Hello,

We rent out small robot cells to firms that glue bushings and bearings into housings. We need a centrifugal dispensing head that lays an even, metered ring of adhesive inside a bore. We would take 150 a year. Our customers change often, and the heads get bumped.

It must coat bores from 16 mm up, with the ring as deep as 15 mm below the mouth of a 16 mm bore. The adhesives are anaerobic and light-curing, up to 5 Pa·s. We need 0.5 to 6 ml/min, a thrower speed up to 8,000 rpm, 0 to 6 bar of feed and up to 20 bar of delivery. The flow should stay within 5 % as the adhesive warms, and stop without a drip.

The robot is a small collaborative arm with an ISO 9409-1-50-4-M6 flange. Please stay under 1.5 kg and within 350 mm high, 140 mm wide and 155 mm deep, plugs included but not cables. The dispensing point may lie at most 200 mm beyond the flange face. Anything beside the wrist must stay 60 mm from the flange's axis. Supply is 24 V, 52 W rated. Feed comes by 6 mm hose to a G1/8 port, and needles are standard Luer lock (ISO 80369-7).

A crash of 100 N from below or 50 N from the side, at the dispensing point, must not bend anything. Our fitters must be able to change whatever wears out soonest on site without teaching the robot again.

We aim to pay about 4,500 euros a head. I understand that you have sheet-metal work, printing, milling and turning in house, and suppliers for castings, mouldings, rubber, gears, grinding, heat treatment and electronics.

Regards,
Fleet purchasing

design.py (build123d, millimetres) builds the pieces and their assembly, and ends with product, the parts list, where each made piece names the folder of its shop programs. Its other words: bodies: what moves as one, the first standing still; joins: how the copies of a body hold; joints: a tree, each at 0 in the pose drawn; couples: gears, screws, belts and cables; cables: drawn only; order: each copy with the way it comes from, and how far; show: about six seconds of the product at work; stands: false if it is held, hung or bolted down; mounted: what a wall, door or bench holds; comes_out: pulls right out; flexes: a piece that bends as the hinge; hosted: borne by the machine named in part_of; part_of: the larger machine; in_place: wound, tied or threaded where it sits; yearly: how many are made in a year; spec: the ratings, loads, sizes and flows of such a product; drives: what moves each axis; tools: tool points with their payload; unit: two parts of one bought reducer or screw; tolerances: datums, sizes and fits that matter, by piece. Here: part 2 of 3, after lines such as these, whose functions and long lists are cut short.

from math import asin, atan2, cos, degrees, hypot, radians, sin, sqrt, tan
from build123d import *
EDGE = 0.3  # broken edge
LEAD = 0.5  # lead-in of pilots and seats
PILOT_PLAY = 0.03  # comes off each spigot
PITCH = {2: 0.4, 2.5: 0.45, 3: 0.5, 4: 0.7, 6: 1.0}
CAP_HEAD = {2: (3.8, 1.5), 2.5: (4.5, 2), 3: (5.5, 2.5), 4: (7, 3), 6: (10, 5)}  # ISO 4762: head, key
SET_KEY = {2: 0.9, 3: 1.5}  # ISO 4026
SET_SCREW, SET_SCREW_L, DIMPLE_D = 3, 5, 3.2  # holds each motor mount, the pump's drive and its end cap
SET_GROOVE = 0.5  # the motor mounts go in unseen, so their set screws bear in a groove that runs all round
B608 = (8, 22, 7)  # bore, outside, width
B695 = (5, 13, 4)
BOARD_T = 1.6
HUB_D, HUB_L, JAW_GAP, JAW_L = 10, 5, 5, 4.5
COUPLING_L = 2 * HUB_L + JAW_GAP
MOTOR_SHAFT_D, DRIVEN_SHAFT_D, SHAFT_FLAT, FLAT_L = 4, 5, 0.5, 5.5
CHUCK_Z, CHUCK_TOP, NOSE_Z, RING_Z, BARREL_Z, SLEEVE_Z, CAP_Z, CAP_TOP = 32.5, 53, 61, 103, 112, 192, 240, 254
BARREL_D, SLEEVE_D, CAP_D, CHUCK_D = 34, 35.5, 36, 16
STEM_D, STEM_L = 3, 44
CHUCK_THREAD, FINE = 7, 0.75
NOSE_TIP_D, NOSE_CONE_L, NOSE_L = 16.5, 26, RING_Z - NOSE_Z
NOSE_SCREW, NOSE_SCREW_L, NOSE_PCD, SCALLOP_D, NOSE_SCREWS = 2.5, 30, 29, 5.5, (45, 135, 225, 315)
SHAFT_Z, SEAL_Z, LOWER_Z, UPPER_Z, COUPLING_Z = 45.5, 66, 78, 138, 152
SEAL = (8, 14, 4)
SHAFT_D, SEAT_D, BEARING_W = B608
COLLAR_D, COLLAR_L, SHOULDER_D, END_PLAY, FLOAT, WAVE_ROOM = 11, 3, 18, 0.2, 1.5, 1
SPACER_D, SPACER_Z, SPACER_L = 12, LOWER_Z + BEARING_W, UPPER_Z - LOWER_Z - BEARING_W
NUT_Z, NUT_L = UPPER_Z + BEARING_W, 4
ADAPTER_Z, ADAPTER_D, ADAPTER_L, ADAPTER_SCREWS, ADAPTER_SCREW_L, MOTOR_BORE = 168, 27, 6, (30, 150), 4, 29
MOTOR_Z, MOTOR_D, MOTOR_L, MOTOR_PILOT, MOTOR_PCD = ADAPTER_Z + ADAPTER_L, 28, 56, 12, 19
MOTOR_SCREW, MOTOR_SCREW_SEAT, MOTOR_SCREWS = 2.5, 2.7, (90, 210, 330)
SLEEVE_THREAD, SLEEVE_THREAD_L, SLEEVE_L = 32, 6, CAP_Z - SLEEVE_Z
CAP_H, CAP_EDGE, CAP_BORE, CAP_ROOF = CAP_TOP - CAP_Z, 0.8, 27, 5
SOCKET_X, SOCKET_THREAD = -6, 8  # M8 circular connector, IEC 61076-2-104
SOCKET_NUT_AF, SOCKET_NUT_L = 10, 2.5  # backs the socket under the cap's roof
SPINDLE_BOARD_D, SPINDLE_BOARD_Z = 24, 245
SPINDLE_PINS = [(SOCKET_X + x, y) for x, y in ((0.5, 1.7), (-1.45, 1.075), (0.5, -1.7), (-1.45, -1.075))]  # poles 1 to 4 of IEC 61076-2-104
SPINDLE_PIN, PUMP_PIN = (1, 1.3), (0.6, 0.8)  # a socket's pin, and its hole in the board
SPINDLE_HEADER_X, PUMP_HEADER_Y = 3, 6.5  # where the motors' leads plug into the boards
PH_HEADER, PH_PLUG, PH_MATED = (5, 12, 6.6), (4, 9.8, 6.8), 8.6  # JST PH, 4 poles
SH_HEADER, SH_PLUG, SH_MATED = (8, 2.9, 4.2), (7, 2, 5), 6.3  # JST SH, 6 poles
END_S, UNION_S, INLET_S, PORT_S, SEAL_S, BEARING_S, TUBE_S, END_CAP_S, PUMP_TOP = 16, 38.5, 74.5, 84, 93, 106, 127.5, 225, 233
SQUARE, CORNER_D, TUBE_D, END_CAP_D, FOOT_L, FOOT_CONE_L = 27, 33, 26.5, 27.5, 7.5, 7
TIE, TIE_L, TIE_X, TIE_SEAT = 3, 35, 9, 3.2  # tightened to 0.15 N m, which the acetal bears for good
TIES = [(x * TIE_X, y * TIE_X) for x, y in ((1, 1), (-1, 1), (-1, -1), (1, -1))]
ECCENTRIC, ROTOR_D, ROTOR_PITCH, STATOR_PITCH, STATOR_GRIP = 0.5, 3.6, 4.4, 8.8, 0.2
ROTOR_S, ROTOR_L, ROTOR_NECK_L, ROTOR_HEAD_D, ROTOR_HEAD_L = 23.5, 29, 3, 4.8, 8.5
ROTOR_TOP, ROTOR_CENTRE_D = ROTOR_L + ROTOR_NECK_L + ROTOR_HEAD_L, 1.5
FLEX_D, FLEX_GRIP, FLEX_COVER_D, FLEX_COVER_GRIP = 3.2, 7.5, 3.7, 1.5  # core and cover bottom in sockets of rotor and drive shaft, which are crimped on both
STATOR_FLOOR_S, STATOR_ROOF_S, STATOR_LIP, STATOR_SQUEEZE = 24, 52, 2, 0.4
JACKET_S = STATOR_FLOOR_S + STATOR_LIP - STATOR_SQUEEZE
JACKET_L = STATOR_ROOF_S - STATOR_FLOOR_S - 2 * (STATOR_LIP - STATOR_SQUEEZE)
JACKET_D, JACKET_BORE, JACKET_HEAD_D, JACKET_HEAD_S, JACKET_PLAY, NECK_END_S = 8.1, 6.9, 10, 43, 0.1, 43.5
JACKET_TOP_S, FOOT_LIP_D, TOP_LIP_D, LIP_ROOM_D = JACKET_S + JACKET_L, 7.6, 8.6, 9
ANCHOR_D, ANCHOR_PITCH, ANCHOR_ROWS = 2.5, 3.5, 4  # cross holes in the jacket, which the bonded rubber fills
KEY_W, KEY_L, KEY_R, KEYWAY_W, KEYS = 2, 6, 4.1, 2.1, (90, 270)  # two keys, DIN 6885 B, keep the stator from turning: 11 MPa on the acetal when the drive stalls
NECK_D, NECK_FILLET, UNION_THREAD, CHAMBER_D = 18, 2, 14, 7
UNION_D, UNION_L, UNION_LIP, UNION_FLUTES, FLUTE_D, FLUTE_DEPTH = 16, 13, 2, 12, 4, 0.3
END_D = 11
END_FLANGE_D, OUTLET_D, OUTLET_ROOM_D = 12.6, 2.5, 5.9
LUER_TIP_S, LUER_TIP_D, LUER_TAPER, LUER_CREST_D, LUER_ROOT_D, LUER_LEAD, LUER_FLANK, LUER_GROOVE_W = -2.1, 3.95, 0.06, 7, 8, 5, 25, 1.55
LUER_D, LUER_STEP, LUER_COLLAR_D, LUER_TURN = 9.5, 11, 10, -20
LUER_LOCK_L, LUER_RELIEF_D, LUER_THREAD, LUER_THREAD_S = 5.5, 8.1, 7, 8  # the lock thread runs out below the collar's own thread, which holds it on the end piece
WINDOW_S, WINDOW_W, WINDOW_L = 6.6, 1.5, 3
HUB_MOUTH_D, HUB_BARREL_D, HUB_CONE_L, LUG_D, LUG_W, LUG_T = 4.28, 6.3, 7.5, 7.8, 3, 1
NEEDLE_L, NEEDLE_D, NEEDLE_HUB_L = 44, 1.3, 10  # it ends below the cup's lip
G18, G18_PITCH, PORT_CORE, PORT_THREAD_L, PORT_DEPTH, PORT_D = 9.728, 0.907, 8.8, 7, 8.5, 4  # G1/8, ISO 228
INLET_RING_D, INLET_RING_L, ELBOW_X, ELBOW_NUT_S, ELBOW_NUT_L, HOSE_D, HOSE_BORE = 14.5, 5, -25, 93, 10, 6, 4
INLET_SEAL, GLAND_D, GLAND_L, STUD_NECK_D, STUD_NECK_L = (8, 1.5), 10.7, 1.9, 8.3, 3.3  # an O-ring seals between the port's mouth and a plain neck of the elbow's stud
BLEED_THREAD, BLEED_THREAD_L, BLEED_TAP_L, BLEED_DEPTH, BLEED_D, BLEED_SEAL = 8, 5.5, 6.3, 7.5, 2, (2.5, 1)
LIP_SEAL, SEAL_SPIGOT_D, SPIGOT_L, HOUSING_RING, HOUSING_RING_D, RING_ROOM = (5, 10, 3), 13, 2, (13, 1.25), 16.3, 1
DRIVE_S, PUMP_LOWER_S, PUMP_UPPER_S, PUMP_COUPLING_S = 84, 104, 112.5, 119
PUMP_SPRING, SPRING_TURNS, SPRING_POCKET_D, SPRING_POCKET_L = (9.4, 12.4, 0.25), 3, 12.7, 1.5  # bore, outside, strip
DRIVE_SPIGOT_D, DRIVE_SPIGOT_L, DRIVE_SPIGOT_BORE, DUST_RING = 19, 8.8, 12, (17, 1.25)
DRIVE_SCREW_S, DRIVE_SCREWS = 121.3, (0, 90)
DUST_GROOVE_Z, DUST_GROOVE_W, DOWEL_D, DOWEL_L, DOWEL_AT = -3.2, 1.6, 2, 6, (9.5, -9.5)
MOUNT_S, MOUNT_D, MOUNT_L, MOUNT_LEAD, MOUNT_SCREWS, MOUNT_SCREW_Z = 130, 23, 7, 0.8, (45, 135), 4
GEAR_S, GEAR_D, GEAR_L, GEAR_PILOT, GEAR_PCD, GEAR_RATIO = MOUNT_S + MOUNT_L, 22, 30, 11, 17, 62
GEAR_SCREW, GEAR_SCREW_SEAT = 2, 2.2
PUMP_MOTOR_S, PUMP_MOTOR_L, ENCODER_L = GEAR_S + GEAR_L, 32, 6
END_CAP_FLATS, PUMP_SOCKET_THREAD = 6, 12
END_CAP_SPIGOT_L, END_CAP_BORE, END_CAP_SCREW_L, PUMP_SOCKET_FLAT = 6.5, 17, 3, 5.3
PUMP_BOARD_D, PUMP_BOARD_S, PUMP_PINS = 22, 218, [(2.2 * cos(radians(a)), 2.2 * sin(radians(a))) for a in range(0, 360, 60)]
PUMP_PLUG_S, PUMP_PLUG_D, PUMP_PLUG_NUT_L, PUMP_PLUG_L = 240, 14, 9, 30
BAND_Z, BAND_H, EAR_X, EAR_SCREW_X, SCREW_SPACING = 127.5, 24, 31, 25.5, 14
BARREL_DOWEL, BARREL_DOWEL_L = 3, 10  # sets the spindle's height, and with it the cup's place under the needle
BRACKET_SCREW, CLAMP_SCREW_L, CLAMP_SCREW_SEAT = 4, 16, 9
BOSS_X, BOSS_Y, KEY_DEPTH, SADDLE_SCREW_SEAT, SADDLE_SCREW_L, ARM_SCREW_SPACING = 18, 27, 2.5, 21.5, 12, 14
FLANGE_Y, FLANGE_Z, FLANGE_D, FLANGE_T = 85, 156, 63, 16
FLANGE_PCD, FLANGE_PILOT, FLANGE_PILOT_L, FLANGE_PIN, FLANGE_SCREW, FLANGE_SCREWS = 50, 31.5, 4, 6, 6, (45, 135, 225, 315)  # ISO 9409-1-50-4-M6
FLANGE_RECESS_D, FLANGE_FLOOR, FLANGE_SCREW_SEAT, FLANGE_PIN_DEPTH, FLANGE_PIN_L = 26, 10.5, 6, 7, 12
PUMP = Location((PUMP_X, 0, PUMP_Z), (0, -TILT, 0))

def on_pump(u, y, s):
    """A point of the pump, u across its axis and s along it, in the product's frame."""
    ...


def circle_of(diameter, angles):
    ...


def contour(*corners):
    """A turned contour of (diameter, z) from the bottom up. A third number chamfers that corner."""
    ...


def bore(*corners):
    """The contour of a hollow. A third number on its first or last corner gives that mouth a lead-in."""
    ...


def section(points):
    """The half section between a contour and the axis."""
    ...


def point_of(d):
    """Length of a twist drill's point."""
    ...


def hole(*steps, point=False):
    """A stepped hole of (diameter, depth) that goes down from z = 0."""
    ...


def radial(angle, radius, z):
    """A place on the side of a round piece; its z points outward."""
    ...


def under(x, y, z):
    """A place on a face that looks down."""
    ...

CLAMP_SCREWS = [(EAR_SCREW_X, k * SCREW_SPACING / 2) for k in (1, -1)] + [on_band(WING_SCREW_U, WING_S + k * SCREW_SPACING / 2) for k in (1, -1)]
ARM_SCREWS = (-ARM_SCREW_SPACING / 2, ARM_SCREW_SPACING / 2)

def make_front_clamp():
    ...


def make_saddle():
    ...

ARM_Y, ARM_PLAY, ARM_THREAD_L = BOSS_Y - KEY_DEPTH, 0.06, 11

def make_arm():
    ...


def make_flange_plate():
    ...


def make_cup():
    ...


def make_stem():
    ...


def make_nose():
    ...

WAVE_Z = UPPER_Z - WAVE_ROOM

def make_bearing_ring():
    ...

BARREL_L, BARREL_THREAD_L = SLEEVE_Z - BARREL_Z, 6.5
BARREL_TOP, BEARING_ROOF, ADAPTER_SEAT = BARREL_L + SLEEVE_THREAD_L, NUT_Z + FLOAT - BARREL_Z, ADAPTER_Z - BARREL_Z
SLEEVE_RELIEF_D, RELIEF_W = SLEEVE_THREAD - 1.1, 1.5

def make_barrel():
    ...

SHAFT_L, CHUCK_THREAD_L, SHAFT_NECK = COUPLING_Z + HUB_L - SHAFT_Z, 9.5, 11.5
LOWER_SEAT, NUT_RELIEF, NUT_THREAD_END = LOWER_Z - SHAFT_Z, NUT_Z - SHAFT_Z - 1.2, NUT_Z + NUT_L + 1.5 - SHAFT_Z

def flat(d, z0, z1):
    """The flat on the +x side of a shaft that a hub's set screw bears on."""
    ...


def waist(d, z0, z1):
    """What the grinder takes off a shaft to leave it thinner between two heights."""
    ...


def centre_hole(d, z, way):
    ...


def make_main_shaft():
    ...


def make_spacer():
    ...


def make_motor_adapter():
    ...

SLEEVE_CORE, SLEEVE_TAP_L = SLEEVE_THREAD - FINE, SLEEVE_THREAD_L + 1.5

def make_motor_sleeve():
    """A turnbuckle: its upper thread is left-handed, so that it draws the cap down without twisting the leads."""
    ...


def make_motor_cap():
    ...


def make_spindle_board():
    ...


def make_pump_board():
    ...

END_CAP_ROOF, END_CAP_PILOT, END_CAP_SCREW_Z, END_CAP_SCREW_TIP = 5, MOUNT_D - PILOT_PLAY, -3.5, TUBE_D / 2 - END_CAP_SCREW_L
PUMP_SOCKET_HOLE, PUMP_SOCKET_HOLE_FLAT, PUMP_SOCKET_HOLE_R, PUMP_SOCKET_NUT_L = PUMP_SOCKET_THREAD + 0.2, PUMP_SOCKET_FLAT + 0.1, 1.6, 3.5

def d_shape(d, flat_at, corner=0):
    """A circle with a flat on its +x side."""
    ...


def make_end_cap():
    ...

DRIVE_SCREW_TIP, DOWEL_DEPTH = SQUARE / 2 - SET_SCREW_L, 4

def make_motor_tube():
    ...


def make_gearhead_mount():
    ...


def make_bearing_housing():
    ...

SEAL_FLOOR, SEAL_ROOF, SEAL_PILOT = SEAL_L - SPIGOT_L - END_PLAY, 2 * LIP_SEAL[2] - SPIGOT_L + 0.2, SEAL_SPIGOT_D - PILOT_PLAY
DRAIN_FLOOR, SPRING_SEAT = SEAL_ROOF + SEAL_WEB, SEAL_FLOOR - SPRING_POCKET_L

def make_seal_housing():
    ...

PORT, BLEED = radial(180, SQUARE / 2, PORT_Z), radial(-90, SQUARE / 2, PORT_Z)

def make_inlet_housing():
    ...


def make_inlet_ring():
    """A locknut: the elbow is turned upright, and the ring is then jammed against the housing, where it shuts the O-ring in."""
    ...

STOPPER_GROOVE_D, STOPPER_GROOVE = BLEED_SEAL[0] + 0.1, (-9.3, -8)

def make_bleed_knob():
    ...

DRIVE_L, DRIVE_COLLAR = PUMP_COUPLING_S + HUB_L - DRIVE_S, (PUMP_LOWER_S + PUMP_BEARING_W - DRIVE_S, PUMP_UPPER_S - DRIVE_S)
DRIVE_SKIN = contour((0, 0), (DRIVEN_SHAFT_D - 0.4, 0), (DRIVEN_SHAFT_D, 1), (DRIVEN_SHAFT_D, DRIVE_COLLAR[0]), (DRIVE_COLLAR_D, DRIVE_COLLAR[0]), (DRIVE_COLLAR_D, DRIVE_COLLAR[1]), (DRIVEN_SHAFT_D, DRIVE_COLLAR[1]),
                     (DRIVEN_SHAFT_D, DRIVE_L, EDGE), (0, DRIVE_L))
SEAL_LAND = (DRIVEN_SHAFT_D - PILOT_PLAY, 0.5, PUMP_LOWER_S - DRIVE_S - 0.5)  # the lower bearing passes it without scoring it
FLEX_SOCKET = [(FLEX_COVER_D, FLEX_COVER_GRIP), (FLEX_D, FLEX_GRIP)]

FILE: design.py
def make_drive_shaft():
    with BuildPart() as shaft:
        revolve(section(DRIVE_SKIN), Axis.Z)
        with Locations(under(0, 0, 0)):
            add(hole(*FLEX_SOCKET, point=True), mode=Mode.SUBTRACT)
        add(flat(DRIVEN_SHAFT_D, DRIVE_L - FLAT_L, DRIVE_L), mode=Mode.SUBTRACT)
        add(waist(*SEAL_LAND), mode=Mode.SUBTRACT)
    return shaft.part


# The flexible shaft is a length of wound core: four layers of fine wire, laid in turn to the left and to the right. It is stiff in torsion, but bends at about 3000 N mm2,
# so that the rotor's eccentricity takes 2 N and tilts the rotor by 0.01 in the stator. It is drawn as a plain rod, bowed as it is fitted
FLEX_S = ROTOR_S + ROTOR_TOP
FLEX_L = DRIVE_S - FLEX_S


def flex_path(grip):
    with BuildLine(Plane.XZ) as path:
        Line((ECCENTRIC, -grip), (ECCENTRIC, 0))
        TangentArc((ECCENTRIC, 0), (ECCENTRIC / 2, FLEX_L / 2), tangent=(0, 1))
        TangentArc((0, FLEX_L), (ECCENTRIC / 2, FLEX_L / 2), tangent=(0, -1))
        Line((0, FLEX_L), (0, FLEX_L + grip))
    return path.wire()


def make_flexible_shaft():
    with BuildPart() as core:
        with BuildSketch(Plane((ECCENTRIC, 0, -FLEX_GRIP))):
            Circle(FLEX_D / 2)
        sweep(path=flex_path(FLEX_GRIP))
    return core.part


def make_shaft_cover():
    with BuildPart() as cover:
        with BuildSketch(Plane((ECCENTRIC, 0, -FLEX_COVER_GRIP))):
            Circle(FLEX_COVER_D / 2)
            Circle(FLEX_D / 2, mode=Mode.SUBTRACT)
        sweep(path=flex_path(FLEX_COVER_GRIP))
    return cover.part


def twisted(face, length, pitch):
    """A section that turns to the right about z, once in each pitch, as it rises."""
    steps = round(2 * length / pitch + 0.5)
    rise, turn = length / steps, 360 * length / steps / pitch
    step = Solid.extrude_linear_with_rotation(face, (0, 0, 0), (0, 0, rise), turn)
    with BuildPart() as helix:
        with Locations(*[Location((0, 0, k * rise), (0, 0, k * turn)) for k in range(steps)]):
            add(step)
    return helix.part


# The helix is polished to Ra 0.2 and gauged to 0.02, and runs out in a round neck. Tempered to 30 HRC, it bears the drive's peak torque and its socket can still be crimped
ROTOR_CORE_D, ROTOR_NECK_Z = ROTOR_D - 2 * ECCENTRIC - 0.1, ROTOR_L + ROTOR_NECK_L / 2
ROTOR_HEAD = contour((0, ROTOR_NECK_Z), (ROTOR_HEAD_D, ROTOR_NECK_Z), (ROTOR_HEAD_D, ROTOR_TOP, 0.1), (0, ROTOR_TOP))


def make_rotor():
    with BuildSketch() as round_section:
        with Locations((ECCENTRIC, 0)):
            Circle(ROTOR_D / 2)
    with BuildPart() as rotor:
        add(twisted(round_section.face(), ROTOR_NECK_Z, ROTOR_PITCH))
        revolve(section(ROTOR_HEAD), Axis.Z)
        with Locations((0, 0, ROTOR_NECK_Z)):
            Torus((ROTOR_CORE_D + ROTOR_NECK_L) / 2, ROTOR_NECK_L / 2, mode=Mode.SUBTRACT)
        revolve(centre_hole(ROTOR_CENTRE_D, 0, 1), Axis.Z, mode=Mode.SUBTRACT)
        with Locations((0, 0, ROTOR_TOP)):
            add(hole(*FLEX_SOCKET, point=True), mode=Mode.SUBTRACT)
    return rotor.part


JACKET_STEP = JACKET_HEAD_S - JACKET_S
JACKET_SKIN = contour((0, 0), (JACKET_D, 0), (JACKET_D, JACKET_STEP), (JACKET_HEAD_D, JACKET_STEP), (JACKET_HEAD_D, JACKET_L), (0, JACKET_L))
STATOR_SKIN = [(FOOT_LIP_D, -STATOR_LIP), (FOOT_LIP_D, 0), (JACKET_BORE, 0), (JACKET_BORE, JACKET_L), (TOP_LIP_D, JACKET_L), (TOP_LIP_D, JACKET_L + STATOR_LIP)]
ANCHORS = [radial(90 * k, JACKET_D / 2, k * ANCHOR_PITCH) for k in range(1, ANCHOR_ROWS + 1)]


def make_stator_jacket():
    with BuildPart() as jacket:
        revolve(section(JACKET_SKIN), Axis.Z)
        Hole(JACKET_BORE / 2)
        with Locations(*ANCHORS):
            add(hole((ANCHOR_D, JACKET_D)), mode=Mode.SUBTRACT)
        with BuildSketch(*[Plane(radial(a, KEY_R, JACKET_STEP + KEY_L / 2)) for a in KEYS]):
            SlotCenterToCenter(KEY_L, KEY_W)
        extrude(amount=KEY_W, mode=Mode.SUBTRACT)
    return jacket.part


def stator_core(shrink=0):
    """The double helix in the stator, in step with the rotor at the rotor's tip. The mould's core is thinner all round by shrink."""
    with BuildSketch() as slot:
        SlotCenterToCenter(4 * ECCENTRIC, ROTOR_D - STATOR_GRIP - 2 * shrink)
    with BuildPart() as core:
        with Locations((0, 0, ROTOR_S - JACKET_S)):
            add(twisted(slot.face(), 30, STATOR_PITCH))
    return core.part


def make_stator():
    with BuildPart() as stator:
        with Locations(*ANCHORS):
            add(hole((ANCHOR_D, JACKET_D)))
        revolve(section(JACKET_SKIN), Axis.Z, mode=Mode.INTERSECT)
        revolve(section(STATOR_SKIN), Axis.Z)
        add(stator_core(), mode=Mode.SUBTRACT)
    return stator.part


UNION_CORE, UNION_TAP_L = UNION_THREAD - 1, 9.5
UNION_SKIN = contour((0, 0), (UNION_D - 3, 0), (UNION_D, 2.5), (UNION_D, UNION_L, EDGE), (0, UNION_L))
UNION_BORE = bore((END_D + 0.2, 0), (END_D + 0.2, UNION_LIP), (UNION_CORE, UNION_LIP), (UNION_CORE, UNION_L - UNION_TAP_L), (UNION_THREAD, UNION_L - UNION_TAP_L), (UNION_THREAD, UNION_L))
FLUTES = circle_of(UNION_D + FLUTE_D - 2 * FLUTE_DEPTH, range(15, 375, 360 // UNION_FLUTES))


def make_union_ring():
    with BuildPart() as ring:
        revolve(section(UNION_SKIN), Axis.Z)
        revolve(section(UNION_BORE), Axis.Z, mode=Mode.SUBTRACT)
        with BuildSketch():
            with Locations(*FLUTES):
                Circle(FLUTE_D / 2)
        extrude(amount=UNION_L, mode=Mode.SUBTRACT)
    return ring.part


def luer_d(s):
    """The Luer cone's diameter at a station."""
    return LUER_TIP_D + LUER_TAPER * (s - LUER_TIP_S)


LUER_TIP, END_FLANGE, END_TOP, END_FLOOR = LUER_TIP_S - END_S, UNION_S + UNION_LIP - END_S, JACKET_HEAD_S - END_S, STATOR_FLOOR_S - END_S
LUER_ROOT, LUER_RING, LUER_GROOVE = LUER_THREAD_S - END_S, (5.8, 1), -LEAD - RELIEF_W  # the O-ring's friction keeps the collar on when a needle is unscrewed
END_SKIN = contour((0, LUER_TIP), (LUER_TIP_D, LUER_TIP), (luer_d(LUER_THREAD_S), LUER_ROOT), (LUER_THREAD, LUER_ROOT, LEAD), (LUER_THREAD, LUER_GROOVE), (LUER_RING[0], LUER_GROOVE), (LUER_RING[0], -LEAD),
                   (LUER_THREAD, -LEAD), (LUER_THREAD, 0), (END_D, 0, EDGE), (END_D, END_FLANGE), (END_FLANGE_D, END_FLANGE), (END_FLANGE_D, END_TOP, EDGE), (0, END_TOP))
END_BORE = bore((OUTLET_D, LUER_TIP), (OUTLET_D, END_FLOOR - 2 - point_of(OUTLET_ROOM_D - OUTLET_D)), (OUTLET_ROOM_D, END_FLOOR - 2), (OUTLET_ROOM_D, END_FLOOR), (JACKET_D + JACKET_PLAY, END_FLOOR), (JACKET_D + JACKET_PLAY, END_TOP, 0.2))


def make_end_piece():
    with BuildPart() as end:
        revolve(section(END_SKIN), Axis.Z)
        revolve(section(END_BORE), Axis.Z, mode=Mode.SUBTRACT)
    return end.part


LUER_THREAD_TOP, LUER_RING_D, LUER_SLOPE = END_S + LUER_GROOVE, LUER_RING[0] + 1.6, tan(radians(LUER_FLANK))
LUER_SKIN = contour((0, 0), (LUER_D, 0, EDGE), (LUER_D, LUER_STEP), (LUER_COLLAR_D, LUER_STEP), (LUER_COLLAR_D, END_S, EDGE), (0, END_S))
LUER_HOLLOW = bore((LUER_CREST_D, 0), (LUER_CREST_D, LUER_LOCK_L), (LUER_RELIEF_D, LUER_LOCK_L), (LUER_RELIEF_D, LUER_THREAD_S), (LUER_THREAD, LUER_THREAD_S),
                   (LUER_THREAD, LUER_THREAD_TOP), (LUER_RING_D, LUER_THREAD_TOP), (LUER_RING_D, END_S, 0.2))


def luer_half_width(d):
    """Half the width of the lock thread's groove at a diameter."""
    return LUER_GROOVE_W / 2 + (LUER_ROOT_D - d) / 2 * LUER_SLOPE


def luer_thread():
    """The two grooves of the lock thread; they cross the collar's mouth at +x and -x."""
    inner, root = LUER_CREST_D - 0.4, LUER_ROOT_D
    with BuildPart() as turn:
        with BuildLine() as path:
            Helix(LUER_LEAD, LUER_LEAD, root / 2)
        with BuildSketch(Plane.XZ):
            Polygon(*[(d / 2, side * luer_half_width(d)) for d, side in ((inner, -1), (root, -1), (root, 1), (inner, 1))], align=None)
        sweep(path=path.line, is_frenet=True)
    return [(Pos(0, 0, k * LUER_LEAD / 2) * turn.part).split(Plane.XY.offset(WINDOW_S), Keep.BOTTOM) for k in range(-2, 3)]


def make_luer_sleeve():
    with BuildPart() as sleeve:
        revolve(section(LUER_SKIN), Axis.Z)
        revolve(section(LUER_HOLLOW), Axis.Z, mode=Mode.SUBTRACT)
        for turn in luer_thread():
            add(turn, mode=Mode.SUBTRACT)
        with BuildSketch(Plane.XZ):
            with Locations((0, WINDOW_S)):
                SlotOverall(WINDOW_L, WINDOW_W)
        extrude(amount=LUER_D, mode=Mode.SUBTRACT)
    return sleeve.part


# ================================================================ bought parts
def make_round(skin, hollow=None):
    with BuildPart() as part:
        revolve(section(skin), Axis.Z)
        if hollow:
            revolve(section(hollow), Axis.Z, mode=Mode.SUBTRACT)
    return part.part


def make_tube(inside, outside, length):
    return make_round([(outside, 0), (outside, length)], [(inside, 0), (inside, length)])


def make_cap_screw(d, length):
    head, key = CAP_HEAD[d]
    with BuildPart() as screw:
        revolve(section(contour((0, -length), (d, -length, 0.12 * d), (d, 0), (head, 0), (head, d, 0.1 * d), (0, d))), Axis.Z)
        with BuildSketch(Plane.XY.offset(d)):
            RegularPolygon(key / 2, 6, major_radius=False)
        extrude(amount=-0.55 * d, mode=Mode.SUBTRACT)
    return screw.part


def make_set_screw(d, length):
    with BuildPart() as screw:
        revolve(section(contour((0, -length), (d, -length, 0.12 * d), (d, 0), (0, 0))), Axis.Z)
        with BuildSketch():
            RegularPolygon(SET_KEY[d] / 2, 6, major_radius=False)
        extrude(amount=-0.39 * length, mode=Mode.SUBTRACT)
    return screw.part


def make_dowel(d, length):
    return make_round(contour((0, 0), (d, 0, d / 10), (d, length, d / 10), (0, length)))


def make_o_ring(inside, cord):
    with BuildPart() as ring:
        Torus((inside + cord) / 2, cord / 2)
    return ring.part


def make_inner_ring(d, outside, width):
    return make_tube(d, d + 0.32 * (outside - d), width)


def make_outer_ring(d, outside, width):
    inside = d + 0.32 * (outside - d) + 0.5
    return make_round(contour((0, 0), (outside, 0, EDGE), (outside, width, EDGE), (0, width)), [(inside, 0), (inside, width)])


def make_lip_seal(d, outside, width):
    """The lip and its spring groove face down, toward the fluid."""
    with BuildPart() as seal:
        revolve(section([(outside, 0), (outside, width)]), Axis.Z)
        revolve(section([(d + 0.4, 0), (d - 0.06, 0.5), (d - 0.06, 1), (d + 0.5, width)]), Axis.Z, mode=Mode.SUBTRACT)
        with BuildSketch():
            Circle(outside / 2 - 0.7)
            Circle(d / 2 + 0.7, mode=Mode.SUBTRACT)
        extrude(amount=width / 2, mode=Mode.SUBTRACT)
    return seal.part


def make_wave_washer():
    """It preloads the two bearings. Its waves are drawn as straight folds, a tenth into both seats"""
    strip, low, high = 0.25, -0.1, WAVE_ROOM + 0.1
    wave = [(x, low if k % 2 else high - strip) for k, x in enumerate((-15, -9.5, -4.75, 0, 4.75, 9.5, 15), 1)]
    with BuildPart() as washer:
        with BuildSketch(Plane.XZ):
            Polygon(*wave, *[(x, z + strip) for x, z in wave[::-1]], align=None)
        extrude(amount=SEAT_D, both=True)
        with BuildSketch():
            Circle(SEAT_D / 2 - 0.25)
            Circle(SHOULDER_D / 2 - 0.5, mode=Mode.SUBTRACT)
        extrude(amount=2, both=True, mode=Mode.INTERSECT)
    return washer.part


def make_wave_spring():
    """Its turns lie crest on crest. Their waves are drawn as straight folds, a tenth into each other and into both seats"""
    inside, outside, strip = PUMP_SPRING
    rise, fold = (SPRING_POCKET_L + END_PLAY + 0.1) / SPRING_TURNS, (inside + outside) / 8
    with BuildPart() as spring:
        with BuildSketch(Plane.XZ):
            for turn in range(SPRING_TURNS):
                wave = [(k * fold, turn * rise - 0.1 if (k + turn) % 2 else (turn + 1) * rise - strip) for k in range(-3, 4)]
                Polygon(*wave, *[(x, z + strip) for x, z in wave[::-1]], align=None)
        extrude(amount=outside, both=True)
        with BuildSketch():
            Circle(outside / 2)
            Circle(inside / 2, mode=Mode.SUBTRACT)
        extrude(amount=2 * SPRING_POCKET_L, both=True, mode=Mode.INTERSECT)
    return spring.part


def make_locknut():
    with BuildPart() as nut:
        with BuildSketch(Plane.XY.offset(0.6)):
            RegularPolygon(6.5, 6, major_radius=False)
        extrude(amount=NUT_L - 0.6)
        revolve(section([(COLLAR_D, 0), (COLLAR_D, 1)]), Axis.Z)
        Hole(SHAFT_D / 2)
    return nut.part


def jaw_sketch(play, plane):
    """Two opposite jaws, each a wedge of the hub's face."""
    with BuildSketch(plane) as jaws:
        with PolarLocations(0, 2):
            Polygon((1.5 - play, 0), (7 - play, -5.5), (7 - play, 5.5), align=None)
        Circle(HUB_D / 2 + play, mode=Mode.INTERSECT)
        Circle(2.6 - play, mode=Mode.SUBTRACT)
    return jaws.sketch


def make_hub(d, jaws_at):
    with BuildPart() as hub:
        revolve(section(contour((0, 0), (HUB_D, 0, EDGE), (HUB_D, HUB_L), (0, HUB_L))), Axis.Z)
        extrude(jaw_sketch(0, Plane.XY.offset(HUB_L).rotated((0, 0, jaws_at))), JAW_L, dir=(0, 0, 1))
        extrude(d_shape(d, d / 2 - SHAFT_FLAT), HUB_L, mode=Mode.SUBTRACT)
        with Locations(radial(0, HUB_D / 2, HUB_L / 2)):
            add(hole((2, HUB_D / 2)), mode=Mode.SUBTRACT)
    return hub.part


def make_star():
    with BuildPart() as star:
        with BuildSketch():
            Circle(HUB_D / 2)
            for angle in (0, 90):
                add(jaw_sketch(0, Plane.XY).rotate(Axis.Z, angle), mode=Mode.SUBTRACT)
        extrude(amount=JAW_GAP - 0.5)
    return star.part


def make_chuck_sleeve():
    length, knurls = CHUCK_TOP - CHUCK_Z, ((9, 12), (14.5, 19))
    with BuildPart() as sleeve:
        revolve(section(contour((0, 0), (8.5, 0, EDGE), (CHUCK_D - 0.6, 8.5), (CHUCK_D, 9), (CHUCK_D, 12), (CHUCK_D - 0.8, 12.2), (CHUCK_D - 0.8, 14.3), (CHUCK_D, 14.5), (CHUCK_D, length, 1), (0, length))), Axis.Z)
        revolve(section([(5, 0), (11, 8.5), (11, SHAFT_Z - CHUCK_Z), (CHUCK_THREAD, SHAFT_Z - CHUCK_Z), (CHUCK_THREAD, length)]), Axis.Z, mode=Mode.SUBTRACT)
        for z0, z1 in knurls:
            with BuildSketch(Plane.XY.offset(z0)):
                with PolarLocations(CHUCK_D / 2, 30):
                    Rectangle(0.45, 0.45, rotation=45)
            extrude(amount=z1 - z0, mode=Mode.SUBTRACT)
    return sleeve.part


def make_chuck_jaws():
    """Three jaws on their pusher, which the shaft's end drives into the sleeve's cone."""
    top = SHAFT_Z - CHUCK_Z
    with BuildPart() as jaws:
        revolve(section([(5, 0), (11, 8.5), (10.8, 8.5), (10.8, top)]), Axis.Z)
        revolve(section([(STEM_D, 0), (STEM_D, STEM_L - CHUCK_Z)]), Axis.Z, mode=Mode.SUBTRACT)
        with BuildSketch():
            with PolarLocations(4, 3):
                Rectangle(8, 1.2)
        extrude(amount=STEM_L - CHUCK_Z - 1, mode=Mode.SUBTRACT)
    return jaws.part


def make_can(d, length, shaft, room, pilot=0, pcd=0, screw=0):
    """The case of a motor or gearhead, with its mounting face at z = 0."""
    low = -1.5 if pilot else 0
    with BuildPart() as can:
        revolve(section(contour((0, 0), (d, 0, EDGE), (d, length, EDGE), (0, length))), Axis.Z)
        if pilot:
            revolve(section(contour((0, low), (pilot - PILOT_PLAY, low, EDGE), (pilot - PILOT_PLAY, 0), (0, 0))), Axis.Z)
            with Locations(*[under(x, y, 0) for x, y in circle_of(pcd, MOTOR_SCREWS)]):
                add(hole((screw, 5.5)), mode=Mode.SUBTRACT)
        revolve(section([(shaft + 0.06, low), (shaft + 0.06, 6.5), (room, 6.5), (room, length - 4), (shaft + 0.06, length - 4), (shaft + 0.06, length - 1)]), Axis.Z, mode=Mode.SUBTRACT)
    return can.part


def make_output(d, length, shaft_l):
    """What turns in that case, with its flatted shaft."""
    with BuildPart() as rotor:
        revolve(section(contour((0, -shaft_l), (MOTOR_SHAFT_D, -shaft_l, EDGE), (MOTOR_SHAFT_D, 6.6), (d, 6.6), (d, length - 4.1), (MOTOR_SHAFT_D, length - 4.1), (MOTOR_SHAFT_D, length - 1.5), (0, length - 1.5))), Axis.Z)
        add(flat(MOTOR_SHAFT_D, -shaft_l, FLAT_L - shaft_l), mode=Mode.SUBTRACT)
    return rotor.part


def make_gearhead():
    with BuildPart() as case:
        add(make_can(GEAR_D, GEAR_L, MOTOR_SHAFT_D, 17, GEAR_PILOT, GEAR_PCD, GEAR_SCREW))
        revolve(section([(8, GEAR_L - 4), (8, GEAR_L)]), Axis.Z, mode=Mode.SUBTRACT)
    return case.part


def make_gearhead_output():
    """Output shaft and planet stages, with the room of the first sun."""
    with BuildPart() as carrier:
        add(make_output(16.6, GEAR_L, GEAR_S - PUMP_COUPLING_S - COUPLING_L + HUB_L))
        revolve(section([(5.4, GEAR_L - 9), (5.4, GEAR_L)]), Axis.Z, mode=Mode.SUBTRACT)
    return carrier.part


def make_pump_motor():
    with BuildPart() as motor:
        add(make_can(GEAR_D, PUMP_MOTOR_L, 2, 17))
        revolve(section([(7.97, -3), (7.97, 0)]), Axis.Z)
        Hole(1.03)
    return motor.part


def make_armature():
    return make_round([(2, -8), (2, 6.6), (16.4, 6.6), (16.4, PUMP_MOTOR_L - 8), (5, PUMP_MOTOR_L - 8), (5, PUMP_MOTOR_L - 4.1), (2, PUMP_MOTOR_L - 4.1), (2, PUMP_MOTOR_L + 1), (8, PUMP_MOTOR_L + 1), (8, PUMP_MOTOR_L + 3)])


def make_encoder():
    return make_round(contour((0, 0), (GEAR_D, 0, EDGE), (GEAR_D, ENCODER_L, LEAD), (0, ENCODER_L)), [(10, 0), (10, 4)])


def make_socket(skin, pins, pin, tail):
    """A panel socket; z = 0 is the panel's face, and its pins end below the board."""
    with BuildPart() as socket:
        revolve(section(skin), Axis.Z)
        with BuildSketch(Plane.XY.offset(tail)):
            with Locations(*pins):
                Circle(pin[0] / 2)
        extrude(amount=-BOARD_T - 1)
    return socket.part


def make_spindle_socket():
    tail = SPINDLE_BOARD_Z - CAP_TOP
    skin = contour((6.5, tail), (6.5, tail + 1), (SOCKET_THREAD, tail + 1), (SOCKET_THREAD, 0), (9.5, 0), (9.5, 2), (SOCKET_THREAD, 2), (SOCKET_THREAD, 9))
    return make_socket(skin, [(x - SOCKET_X, y) for x, y in SPINDLE_PINS], SPINDLE_PIN, tail)


def make_pump_socket():
    tail = PUMP_BOARD_S - PUMP_TOP
    skin = contour((8, tail), (8, -END_CAP_ROOF - 2), (16, -END_CAP_ROOF - 2), (16, -END_CAP_ROOF), (PUMP_SOCKET_THREAD, -END_CAP_ROOF), (PUMP_SOCKET_THREAD, PUMP_SOCKET_NUT_L), (9, PUMP_SOCKET_NUT_L), (9, 13))
    with BuildPart() as socket:
        add(make_socket(skin, PUMP_PINS, PUMP_PIN, tail))
        with Locations((PUMP_SOCKET_FLAT, 0, -END_CAP_ROOF)):
            Box(2, PUMP_SOCKET_THREAD, END_CAP_ROOF + PUMP_SOCKET_NUT_L, align=(Align.MIN, Align.CENTER, Align.MIN), mode=Mode.SUBTRACT)
    return socket.part


def make_socket_locknut():
    with BuildPart() as nut:
        with BuildSketch():
            RegularPolygon(SOCKET_NUT_AF / 2, 6, major_radius=False, rotation=30)
        extrude(amount=SOCKET_NUT_L)
        Hole(SOCKET_THREAD / 2)
    return nut.part


def make_pump_socket_nut():
    with BuildPart() as nut:
        revolve(section([(18, 0), (17.5, 1.5), (15, 3), (13, PUMP_SOCKET_NUT_L)]), Axis.Z)
        Box(20, 16, 10, mode=Mode.INTERSECT)
        Hole(PUMP_SOCKET_THREAD / 2)
    return nut.part


def make_lead_plug(plug, mated):
    """As it sits in its header; z = 0 is the board's face."""
    with BuildPart() as housing:
        with Locations((0, 0, mated - plug[2] / 2)):
            Box(*plug)
    return housing.part


def make_lead_header(size, plug, mated):
    with BuildPart() as header:
        Box(*size, align=(Align.CENTER, Align.CENTER, Align.MIN))
        add(make_lead_plug(plug, mated), mode=Mode.SUBTRACT)
    return header.part


def make_ribbed_nut(d, length, thread, thread_l, mouth, ribs, groove):
    with BuildPart() as nut:
        revolve(section(contour((0, 0), (d, 0, LEAD), (d, length, LEAD), (0, length))), Axis.Z)
        revolve(section([(thread, 0), (thread, thread_l), (mouth, thread_l), (mouth, length)]), Axis.Z, mode=Mode.SUBTRACT)
        with BuildSketch(Plane.XY.offset(1)):
            with PolarLocations(d / 2 + groove / 5, ribs):
                Circle(groove / 2)
        extrude(amount=length, mode=Mode.SUBTRACT)
    return nut.part


PLUG_Z, PLUG_NUT_L, PLUG_L, BOOT_R, BOOT_ANGLE = CAP_TOP + 3, 8.5, 10.5, 45, 22


def make_spindle_plug():
    """Moulded M8 plug; its boot bends toward the dress pack."""
    top = PLUG_NUT_L + PLUG_L
    with BuildPart() as plug:
        revolve(section(contour((7.8, 6), (7.8, 7), (6, 7), (6, PLUG_NUT_L), (10.5, PLUG_NUT_L, LEAD), (10.5, top, 1), (0, top))), Axis.Z)
        with BuildSketch(Plane.XY.offset(top)):
            Circle(4)
        revolve(axis=Axis((-BOOT_R, 0, top), (0, -1, 0)), revolution_arc=BOOT_ANGLE)
    return plug.part


def make_pump_plug():
    return make_round(contour((8.8, 6), (8.8, 7.5), (7, 7.5), (7, PUMP_PLUG_NUT_L), (13, PUMP_PLUG_NUT_L, LEAD), (13.5, 21), (9, PUMP_PLUG_L), (0, PUMP_PLUG_L)))


ELBOW_REACH, ELBOW_THREAD_L = -ELBOW_X - SQUARE / 2 - INLET_RING_L, INLET_RING_L + PORT_THREAD_L
STUD_NECK = ELBOW_REACH + INLET_RING_L - LEAD  # the neck stays under the O-ring while the elbow is backed off by up to one turn


def make_elbow():
    """Its origin is where the two legs meet: the G1/8 stud points along +x, the hose nipple up."""
    nut = ELBOW_NUT_S - PORT_S
    with BuildPart() as elbow:
        with Locations((0.25, 0, -0.25)):
            Box(2 * ELBOW_REACH - 0.5, 12, 14.5)
        fillet(elbow.edges().filter_by(Axis.Y).group_by(Axis.X)[0].sort_by(Axis.Z)[0], 4.5)
        fillet(elbow.edges().filter_by(lambda e: abs(e.center().Y) > 5 and e.center().X < ELBOW_REACH - 1 and e.center().Z < 6), 2.5)
        revolve(section([(10, 0), (10, nut + 5), (4.6, nut + 5), (4.6, nut + 8.5), (4, nut + 9.5)]), Axis.Z)
        with BuildSketch(Plane.YZ):
            Circle(G18 / 2)
        extrude(amount=ELBOW_REACH + ELBOW_THREAD_L)
        with BuildSketch(Plane.YZ.offset(STUD_NECK)):
            Circle(G18)
            Circle(STUD_NECK_D / 2, mode=Mode.SUBTRACT)
        extrude(amount=STUD_NECK_L, mode=Mode.SUBTRACT)
        with Locations(*[Location((0, side * 6, 0), (-90 * side, 0, 0)) for side in (1, -1)]):
            add(hole((2.4, 0.2)), mode=Mode.SUBTRACT)
        with BuildSketch(Plane.YZ.offset(-2)):
            Circle(PORT_D / 2)
        extrude(amount=30, mode=Mode.SUBTRACT)
        revolve(section([(3, 0), (3, nut + 9.5)]), Axis.Z, mode=Mode.SUBTRACT)
    return elbow.part


HOSE_S, HOSE_WAY = ELBOW_NUT_S + 5, [(0, 0, 8), (0, 0.3, 35), (1.2, 3, 65), (4.5, 8, 95), (10.5, 14, 120), (20, 19, 146), (23, 20, 166)]


def make_hose():
    with BuildPart() as hose:
        with BuildLine():
            Line((0, 0, 0), HOSE_WAY[0])
            Spline(*HOSE_WAY, tangents=[(0, 0, 1), (0, 0, 1)])
        with BuildSketch():
            Circle(HOSE_D / 2)
            Circle(HOSE_BORE / 2, mode=Mode.SUBTRACT)
        sweep()
    return hose.part


# The hub is turned to the right until it is tight on the cone; its lugs then bear on the thread's flanks
HUB_MOUTH_S = LUER_TIP_S + (HUB_MOUTH_D - LUER_TIP_D) / LUER_TAPER
LUG_S = HUB_MOUTH_S - LUG_T
LUG_ANGLE = 360 / LUER_LEAD * (LUG_S + (LUER_CREST_D - HUB_BARREL_D) / 2 * LUER_SLOPE + luer_half_width(LUER_CREST_D)) - degrees(asin(LUG_W / LUER_CREST_D))


def make_needle():
    """Its origin lies at the end of the Luer sleeve."""
    floor = HUB_MOUTH_S - HUB_CONE_L
    with BuildPart() as hub:
        revolve(section([(HUB_BARREL_D, LUG_S), (LUG_D, LUG_S + (LUG_D - HUB_BARREL_D) / 2 * LUER_SLOPE), (LUG_D, HUB_MOUTH_S)]), Axis.Z)
        Box(2 * LUG_D, LUG_W, 2 * LUG_D, mode=Mode.INTERSECT)
        revolve(section([(2.8, -NEEDLE_HUB_L), (4.9, floor), (5.7, 0), (HUB_BARREL_D, LUG_S - LEAD), (HUB_BARREL_D, HUB_MOUTH_S)]), Axis.Z)
        revolve(section([(NEEDLE_D, -NEEDLE_HUB_L), (NEEDLE_D, -6), (luer_d(floor), floor), (HUB_MOUTH_D, HUB_MOUTH_S)]), Axis.Z, mode=Mode.SUBTRACT)
    return hub.part


def make_key():
    with BuildPart() as key:
        Box(KEY_L, KEY_W, KEY_W, align=(Align.CENTER, Align.CENTER, Align.MIN))
    return key.part


# ================================================================ places
def along(s, x=0, y=0):
    return PUMP * Pos(x, y, s)


FLIP = Rot(180, 0, 0)
KNOB = along(INLET_S) * BLEED
HUB_SCREW_L = 3
HUB_SCREWS = [radial(0, d / 2 - SHAFT_FLAT + HUB_SCREW_L, z) for d, z in ((DRIVEN_SHAFT_D, HUB_L / 2), (MOTOR_SHAFT_D, COUPLING_L - HUB_L / 2))]
COUPLINGS = [Pos(0, 0, COUPLING_Z), along(PUMP_COUPLING_S)]
SPINDLE_HEADER, PUMP_HEADER = under(SPINDLE_HEADER_X, 0, SPINDLE_BOARD_Z - BOARD_T), PUMP * under(0, PUMP_HEADER_Y, PUMP_BOARD_S - BOARD_T)

if __name__ == "__main__":
    m4x16, m4x12, m6x16 = make_cap_screw(BRACKET_SCREW, CLAMP_SCREW_L), make_cap_screw(BRACKET_SCREW, SADDLE_SCREW_L), make_cap_screw(FLANGE_SCREW, 16)
    nose_screw, motor_screw, gear_screw, tie_screw = make_cap_screw(NOSE_SCREW, NOSE_SCREW_L), make_cap_screw(MOTOR_SCREW, 8), make_cap_screw(GEAR_SCREW, 8), make_cap_screw(TIE, TIE_L)
    set_screw, hub_screw = make_set_screw(SET_SCREW, SET_SCREW_L), make_set_screw(2, HUB_SCREW_L)
    adapter_screw, cap_screw, key = make_set_screw(SET_SCREW, ADAPTER_SCREW_L), make_set_screw(SET_SCREW, END_CAP_SCREW_L), make_key()
    inner_608, outer_608, inner_695, outer_695 = make_inner_ring(*B608), make_outer_ring(*B608), make_inner_ring(*B695), make_outer_ring(*B695)
    shaft_hub, motor_hub, star, lip_seal = make_hub(DRIVEN_SHAFT_D, 0), make_hub(MOTOR_SHAFT_D, 90), make_star(), make_lip_seal(*LIP_SEAL)
    assembly = Compound(children=[
        Pos(0, FLANGE_Y, FLANGE_Z) * make_flange_plate(),  # Flange plate-1

        Pos(0, FLANGE_Y + FLANGE_PCD / 2, FLANGE_Z + FLANGE_T - FLANGE_PIN_DEPTH) * make_dowel(FLANGE_PIN, FLANGE_PIN_L),  # Flange dowel-1
        *[under(x, FLANGE_Y + y, FLANGE_Z + FLANGE_SCREW_SEAT) * m6x16 for x, y in circle_of(FLANGE_PCD, FLANGE_SCREWS)],  # Flange screw
        Pos(0, ARM_Y, BAND_Z) * make_arm(),  # Arm-1
        *[Pos(0, FLANGE_Y + k, FLANGE_Z + FLANGE_FLOOR) * m4x16 for k in ARM_SCREWS],  # Arm screw
        Pos(0, 0, BAND_Z) * make_saddle(),  # Saddle-1
        *[Location((0, SADDLE_SCREW_SEAT, BAND_Z + k), (90, 0, 0)) * m4x12 for k in ARM_SCREWS],  # Saddle screw
        Location((0, ARM_Y, BAND_Z), (90, 0, 0)) * make_dowel(BARREL_DOWEL, BARREL_DOWEL_L),  # Barrel dowel-1
        Pos(0, 0, BAND_Z) * make_front_clamp(),  # Front clamp-1
        *[Location((x, -CLAMP_SCREW_SEAT, BAND_Z + z), (90, 0, 0)) * m4x16 for x, z in CLAMP_SCREWS],  # Clamp screw

        Pos(0, 0, 0) * make_cup(),  # Cup-1
        Pos(0, 0, 0) * make_stem(),  # Stem-1
        Pos(0, 0, CHUCK_Z) * make_chuck_sleeve(),  # Chuck sleeve-1
        Pos(0, 0, CHUCK_Z) * make_chuck_jaws(),  # Chuck jaws-1
        Pos(0, 0, SHAFT_Z) * make_main_shaft(),  # Main shaft-1
        Pos(0, 0, NOSE_Z) * make_nose(),  # Nose-1
        Pos(0, 0, SEAL_Z) * make_lip_seal(*SEAL),  # Nose seal-1
        *[under(x, y, NOSE_Z + NOSE_CONE_L) * nose_screw for x, y in circle_of(NOSE_PCD, NOSE_SCREWS)],  # Nose screw
        *[Pos(0, 0, z) * inner_608 for z in (LOWER_Z, UPPER_Z)],  # Spindle bearing inner ring
        *[Pos(0, 0, z) * outer_608 for z in (LOWER_Z, UPPER_Z)],  # Spindle bearing outer ring
        Pos(0, 0, SPACER_Z) * make_spacer(),  # Spacer-1
        Pos(0, 0, RING_Z) * make_bearing_ring(),  # Bearing ring-1
        Pos(0, 0, NUT_Z) * make_locknut(),  # Locknut-1
        Pos(0, 0, WAVE_Z) * make_wave_washer(),  # Wave washer-1
        Pos(0, 0, BARREL_Z) * make_barrel(),  # Barrel-1
        Pos(0, 0, ADAPTER_Z) * make_motor_adapter(),  # Motor adapter-1
        *[radial(a, ADAPTER_D / 2 - SET_GROOVE + ADAPTER_SCREW_L, ADAPTER_Z + ADAPTER_L / 2) * adapter_screw for a in ADAPTER_SCREWS],  # Adapter set screw
        Pos(0, 0, MOTOR_Z) * make_can(MOTOR_D, MOTOR_L, MOTOR_SHAFT_D, 14.6, MOTOR_PILOT, MOTOR_PCD, MOTOR_SCREW),  # Spindle motor-1
        Pos(0, 0, MOTOR_Z) * make_output(14, MOTOR_L, MOTOR_Z - COUPLING_Z - COUPLING_L + HUB_L),  # Spindle motor rotor-1
        *[under(x, y, ADAPTER_Z + MOTOR_SCREW_SEAT) * motor_screw for x, y in circle_of(MOTOR_PCD, MOTOR_SCREWS)],  # Motor screw
        Pos(0, 0, SLEEVE_Z) * make_motor_sleeve(),  # Motor sleeve-1
        Pos(0, 0, CAP_Z) * make_motor_cap(),  # Motor cap-1
        Pos(0, 0, SPINDLE_BOARD_Z) * FLIP * make_spindle_board(),  # Spindle board-1
        SPINDLE_HEADER * make_lead_header(PH_HEADER, PH_PLUG, PH_MATED),  # Spindle lead header-1
        SPINDLE_HEADER * make_lead_plug(PH_PLUG, PH_MATED),  # Spindle lead plug-1
        Pos(SOCKET_X, 0, CAP_TOP) * make_spindle_socket(),  # Spindle socket-1
        Pos(SOCKET_X, 0, CAP_TOP - CAP_ROOF - SOCKET_NUT_L) * make_socket_locknut(),  # Spindle socket nut-1
        Pos(SOCKET_X, 0, PLUG_Z) * make_ribbed_nut(10, PLUG_NUT_L, SOCKET_THREAD, 7, 6.1, 20, 0.8),  # Spindle plug nut-1
        Pos(SOCKET_X, 0, PLUG_Z) * make_spindle_plug(),  # Spindle plug-1

        *[place * shaft_hub for place in COUPLINGS],  # Shaft hub
        *[place * Pos(0, 0, HUB_L) * star for place in COUPLINGS],  # Coupling star
        *[place * Pos(0, 0, COUPLING_L) * FLIP * motor_hub for place in COUPLINGS],  # Motor hub
        *[place * at * hub_screw for place in COUPLINGS for at in HUB_SCREWS],  # Hub set screw

        along(0) * Rot(0, 0, LUER_TURN + LUG_ANGLE) * make_needle(),  # Needle hub-1
        along(-NEEDLE_L) * make_tube(0.9, NEEDLE_D, NEEDLE_L - 6),  # Needle-1
        along(0) * Rot(0, 0, LUER_TURN) * make_luer_sleeve(),  # Luer sleeve-1
        along(LUER_THREAD_TOP + RELIEF_W / 2) * make_o_ring(*LUER_RING),  # Luer O-ring-1
        along(END_S) * make_end_piece(),  # End piece-1
        along(UNION_S) * make_union_ring(),  # Union ring-1
        along(JACKET_S) * make_stator_jacket(),  # Stator jacket-1
        along(JACKET_S) * make_stator(),  # Stator-1
        *[PUMP * radial(a, KEY_R, JACKET_HEAD_S + KEY_L / 2) * key for a in KEYS],  # Stator key
        along(ROTOR_S, ECCENTRIC) * make_rotor(),  # Rotor-1
        along(FLEX_S) * make_flexible_shaft(),  # Flexible shaft-1
        along(FLEX_S) * make_shaft_cover(),  # Flexible shaft cover-1
        along(DRIVE_S) * make_drive_shaft(),  # Drive shaft-1
        along(INLET_S) * make_inlet_housing(),  # Inlet housing-1
        KNOB * make_bleed_knob(),  # Bleed knob-1
        KNOB * Pos(0, 0, sum(STOPPER_GROOVE) / 2) * make_o_ring(*BLEED_SEAL),  # Bleed O-ring-1
        along(INLET_S) * PORT * make_inlet_ring(),  # Inlet ring-1
        along(INLET_S) * PORT * Pos(0, 0, -GLAND_L / 2) * make_o_ring(*INLET_SEAL),  # Inlet O-ring-1
        along(PORT_S, ELBOW_X) * make_elbow(),  # Elbow-1
        along(ELBOW_NUT_S, ELBOW_X) * make_ribbed_nut(13, ELBOW_NUT_L, 10, 6, HOSE_D, 10, 1.8),  # Elbow nut-1
        along(HOSE_S, ELBOW_X) * make_hose(),  # Hose-1
        along(SEAL_S - RING_ROOM / 2) * make_o_ring(*HOUSING_RING),  # Housing O-ring-1
        along(SEAL_S) * make_seal_housing(),  # Seal housing-1
        *[along(SEAL_S + SEAL_ROOF - k * LIP_SEAL[2]) * lip_seal for k in (1, 2)],  # Pump shaft seal
        along(BEARING_S) * make_bearing_housing(),  # Bearing housing-1
        *[along(s) * inner_695 for s in (PUMP_LOWER_S, PUMP_UPPER_S)],  # Pump bearing inner ring
        *[along(s) * outer_695 for s in (PUMP_LOWER_S, PUMP_UPPER_S)],  # Pump bearing outer ring
        along(SEAL_S + SPRING_SEAT) * make_wave_spring(),  # Pump wave spring-1
        *[PUMP * under(x, y, INLET_S + TIE_SEAT) * tie_screw for x, y in TIES],  # Tie screw
        along(TUBE_S - DOWEL_DEPTH + 0.5, *DOWEL_AT) * make_dowel(DOWEL_D, DOWEL_L),  # Drive dowel-1
        *[PUMP * radial(a, SQUARE / 2, DRIVE_SCREW_S) * set_screw for a in DRIVE_SCREWS],  # Drive set screw
        along(TUBE_S) * make_motor_tube(),  # Motor tube-1
        along(TUBE_S + DUST_GROOVE_Z + DUST_GROOVE_W / 2) * make_o_ring(*DUST_RING),  # Dust O-ring-1
        along(MOUNT_S) * make_gearhead_mount(),  # Gearhead mount-1
        *[PUMP * radial(a, MOUNT_D / 2 - SET_GROOVE + SET_SCREW_L, MOUNT_S + MOUNT_SCREW_Z) * set_screw for a in MOUNT_SCREWS],  # Mount set screw
        *[PUMP * under(x, y, MOUNT_S + GEAR_SCREW_SEAT) * gear_screw for x, y in circle_of(GEAR_PCD, MOTOR_SCREWS)],  # Gearhead screw
        along(GEAR_S) * make_gearhead(),  # Gearhead-1
        along(GEAR_S) * make_gearhead_output(),  # Gearhead output-1
        along(PUMP_MOTOR_S - 8.5) * make_tube(2, 5, 4.5),  # Gearhead sun-1
        along(PUMP_MOTOR_S) * make_pump_motor(),  # Pump motor-1
        along(PUMP_MOTOR_S) * make_armature(),  # Pump motor armature-1
        along(PUMP_MOTOR_S + PUMP_MOTOR_L) * make_encoder(),  # Encoder-1
        along(PUMP_BOARD_S) * FLIP * make_pump_board(),  # Pump board-1
        PUMP_HEADER * make_lead_header(SH_HEADER, SH_PLUG, SH_MATED),  # Pump lead header-1
        PUMP_HEADER * make_lead_plug(SH_PLUG, SH_MATED),  # Pump lead plug-1
        along(END_CAP_S) * make_end_cap(),  # End cap-1
        *[PUMP * radial(a, TUBE_D / 2, END_CAP_S + END_CAP_SCREW_Z) * cap_screw for a in MOUNT_SCREWS],  # End cap set screw
        along(PUMP_TOP) * make_pump_socket(),  # Pump socket-1
        along(PUMP_TOP) * make_pump_socket_nut(),  # Pump socket nut-1
        along(PUMP_PLUG_S) * make_ribbed_nut(PUMP_PLUG_D, PUMP_PLUG_NUT_L, 9, 7.5, 7.1, 16, 1.2),  # Pump plug nut-1
        along(PUMP_PLUG_S) * make_pump_plug(),  # Pump plug-1
    ])


# ================================================================ product
def way(u, y, s):
    """A direction of the pump in the product's frame."""
    return [a - b for a, b in zip(on_pump(u, y, s), on_pump(0, 0, 0))]


def outward(angle):
    return [cos(radians(angle)), sin(radians(angle)), 0]


def thread(male, d, pitch, z0, z1, x=0, y=0):
    return {"male": male, "d": d, "pitch": pitch, "from": [x, y, z0], "to": [x, y, z1]}


def made(name, material, finish, *threads, **more):
    return {name: {"folder": name.lower().replace(" ", "_"), "material": material, "finish": finish, **({"threads": list(threads)} if threads else {}), **more}}


def unit(name, material, finish, grams, *threads, **more):
    return {"bought": name, "material": material, "finish": finish, "grams": grams, **({"threads": list(threads)} if threads else {}), **more}


def copies(name, count):
    return [f"{name}-{k + 1}" for k in range(count)]


def bearing(name, k):
    return [f"{name} inner ring-{k}", f"{name} outer ring-{k}"]


def put(what, source, travel, **more):
    return {"put": [what] if isinstance(what, str) else what, "from": source, "travel": travel, **more}


def drawing(datums, *features):
    """What a piece's drawing holds closer than the general tolerance."""
    return {"general": "ISO 2768-mK", **({"datums": datums} if datums else {}), "features": list(features)}


def seat(z, size, **more):
    return {"at": [0, 0, z], "size": size, **more}


def shank(d, z, size, **more):
    return {"at": [d / 2, 0, z], "size": size, **more}


def shoulder(d, z, within):
    return {"at": [d / 2, 0, z], "place": within}


def lead(d, colour, motor_top, plug, radius, height):
    """A lead from its plug to the motor. It lies on the motor in a loop, which pays out when the cap is lifted off"""
    u, v, w = plug
    turn, half = u - (w - height), (v + radius) / 2
    steps = [(plug, (0, 0, -1)), ((turn, v, height), (-1, 0, 0)), ((min(turn, 0) - half, v - half, height), (0, -1, 0)), ((0, -radius, height), (1, 0, 0)),
             ((radius, 0, height), (0, 1, 0)), ((0, radius, height), (-1, 0, 0)), ((-0.5 * radius, 0.85 * radius, 0), (-0.75, -0.45, -0.5))]
    point = lambda at: (motor_top * Pos(*at)).position
    return {"d": d, "finish": f"{colour} plastic", "through": [["frame", list(point(at)), list(point(heading) - motor_top.position)] for at, heading in steps]}


MOTOR_TOP, ENCODER_TOP = MOTOR_Z + MOTOR_L, PUMP_MOTOR_S + PUMP_MOTOR_L + ENCODER_L
UP, DOWN, FRONT, RIGHT = [0, 0, 1], [0, 0, -1], [0, -1, 0], [1, 0, 0]
PUMP_UP, PUMP_DOWN, PUMP_LEFT, PUMP_RIGHT = way(0, 0, 1), way(0, 0, -1), way(-1, 0, 0), way(1, 0, 0)
ALUMINIUM, ACETAL, STAINLESS, WETTED, HARDENING = "aluminium 6061-T6", "acetal (POM)", "stainless steel 303", "stainless steel 316", "stainless steel 420"
MATT, GLOSS, MIDNIGHT, WHITE, CREAM = "#26282a anodised", "#101113 anodised", "#12152b anodised", "#f6f2e6 plastic", "#f3e8cc plastic"
SPINDLE_MOTOR = "brushless motor 28 mm 24 V 30 W 8000 rpm, 36 mNm, with Hall encoder and built-in speed controller"
PUMP_MOTOR = "brushed DC motor 22 mm 24 V 12 W 7500 rpm, 14 mNm, with incremental encoder 512 pulses"
GEARHEAD = f"planetary gearbox 22 mm {GEAR_RATIO}:1, 1.2 N m"
CHUCK, NEEDLE, ELBOW = "keyless chuck M7x0.75, jaws clamp 0.3 to 3.2 mm", "dispensing needle 18 gauge, flexible, cut to 34 mm, Luer lock", "adjustable elbow fitting G1/8 for hose 6 mm with cap nut"
SPINDLE_LEADS, PUMP_LEADS = "JST PH header and keyed crimp housing, 4 pole 2 A", "JST SH header and keyed crimp housing, 6 pole 1 A"
SPINDLE_PLUG, PUMP_PLUG = "moulded M8 cable plug 4 pole 4 A", "M9 cable plug 6 pole 1 A"
HUB_THREAD = {"male": False, "d": 2, "pitch": PITCH[2], "from": [HUB_D / 2, 0, HUB_L / 2], "to": [MOTOR_SHAFT_D / 2, 0, HUB_L / 2]}
BOOT_END = [SOCKET_X - BOOT_R * (1 - cos(radians(BOOT_ANGLE))), 0, PLUG_Z + PLUG_NUT_L + PLUG_L + BOOT_R * sin(radians(BOOT_ANGLE))]
SPINDLE_CABLE = [([-21, 0, 302], [-1, 0, 0.25]), ([-38, 0, 303.5], [-1, 0, 0.1]), ([-56, 0, 308.5], [-1, 0, 0.55])]

product = {
    "name": "Centrifugal dispensing end effector with progressive cavity pump",
    "yearly": 150,
    "pieces": {
        **made("Flange plate", ALUMINIUM, "#dfe1e3 anodised"),
        **made("Arm", ALUMINIUM, MATT),
        **made("Saddle", ALUMINIUM, MATT),
        **made("Front clamp", ALUMINIUM, MATT),
        **made("Cup", ALUMINIUM, "#1b1c24 anodised"),
        **made("Stem", HARDENING, "stainless steel"),
        **made("Main shaft", HARDENING, "stainless steel", thread(True, CHUCK_THREAD, FINE, 0, CHUCK_THREAD_L), thread(True, SHAFT_D, FINE, NUT_THREAD_END, NUT_RELIEF + RELIEF_W)),
        **made("Spacer", STAINLESS, "stainless steel"),
        **made("Nose", ALUMINIUM, MIDNIGHT),
        **made("Bearing ring", ALUMINIUM, MIDNIGHT),
        **made("Barrel", ALUMINIUM, MIDNIGHT, thread(True, SLEEVE_THREAD, FINE, BARREL_TOP, BARREL_L + RELIEF_W)),
        **made("Motor adapter", ALUMINIUM, "aluminium"),
        # the thread between sleeve and cap is cut left-handed, and listed without its hand
        **made("Motor sleeve", ACETAL, "#26282a plastic", thread(False, SLEEVE_THREAD, FINE, 0, SLEEVE_TAP_L), thread(False, SLEEVE_THREAD, FINE, SLEEVE_L, SLEEVE_L - SLEEVE_TAP_L)),
        **made("Motor cap", ACETAL, "#26282a plastic", thread(True, SLEEVE_THREAD, FINE, -SLEEVE_THREAD_L, -RELIEF_W)),
        **made("Spindle board", "FR4", "green"),
        **made("Pump board", "FR4", "green"),
        **made("End cap", ALUMINIUM, GLOSS),
        **made("Motor tube", ALUMINIUM, GLOSS),
        **made("Gearhead mount", ALUMINIUM, "aluminium"),
        **made("Bearing housing", ALUMINIUM, GLOSS),
        **made("Seal housing", ACETAL, WHITE),
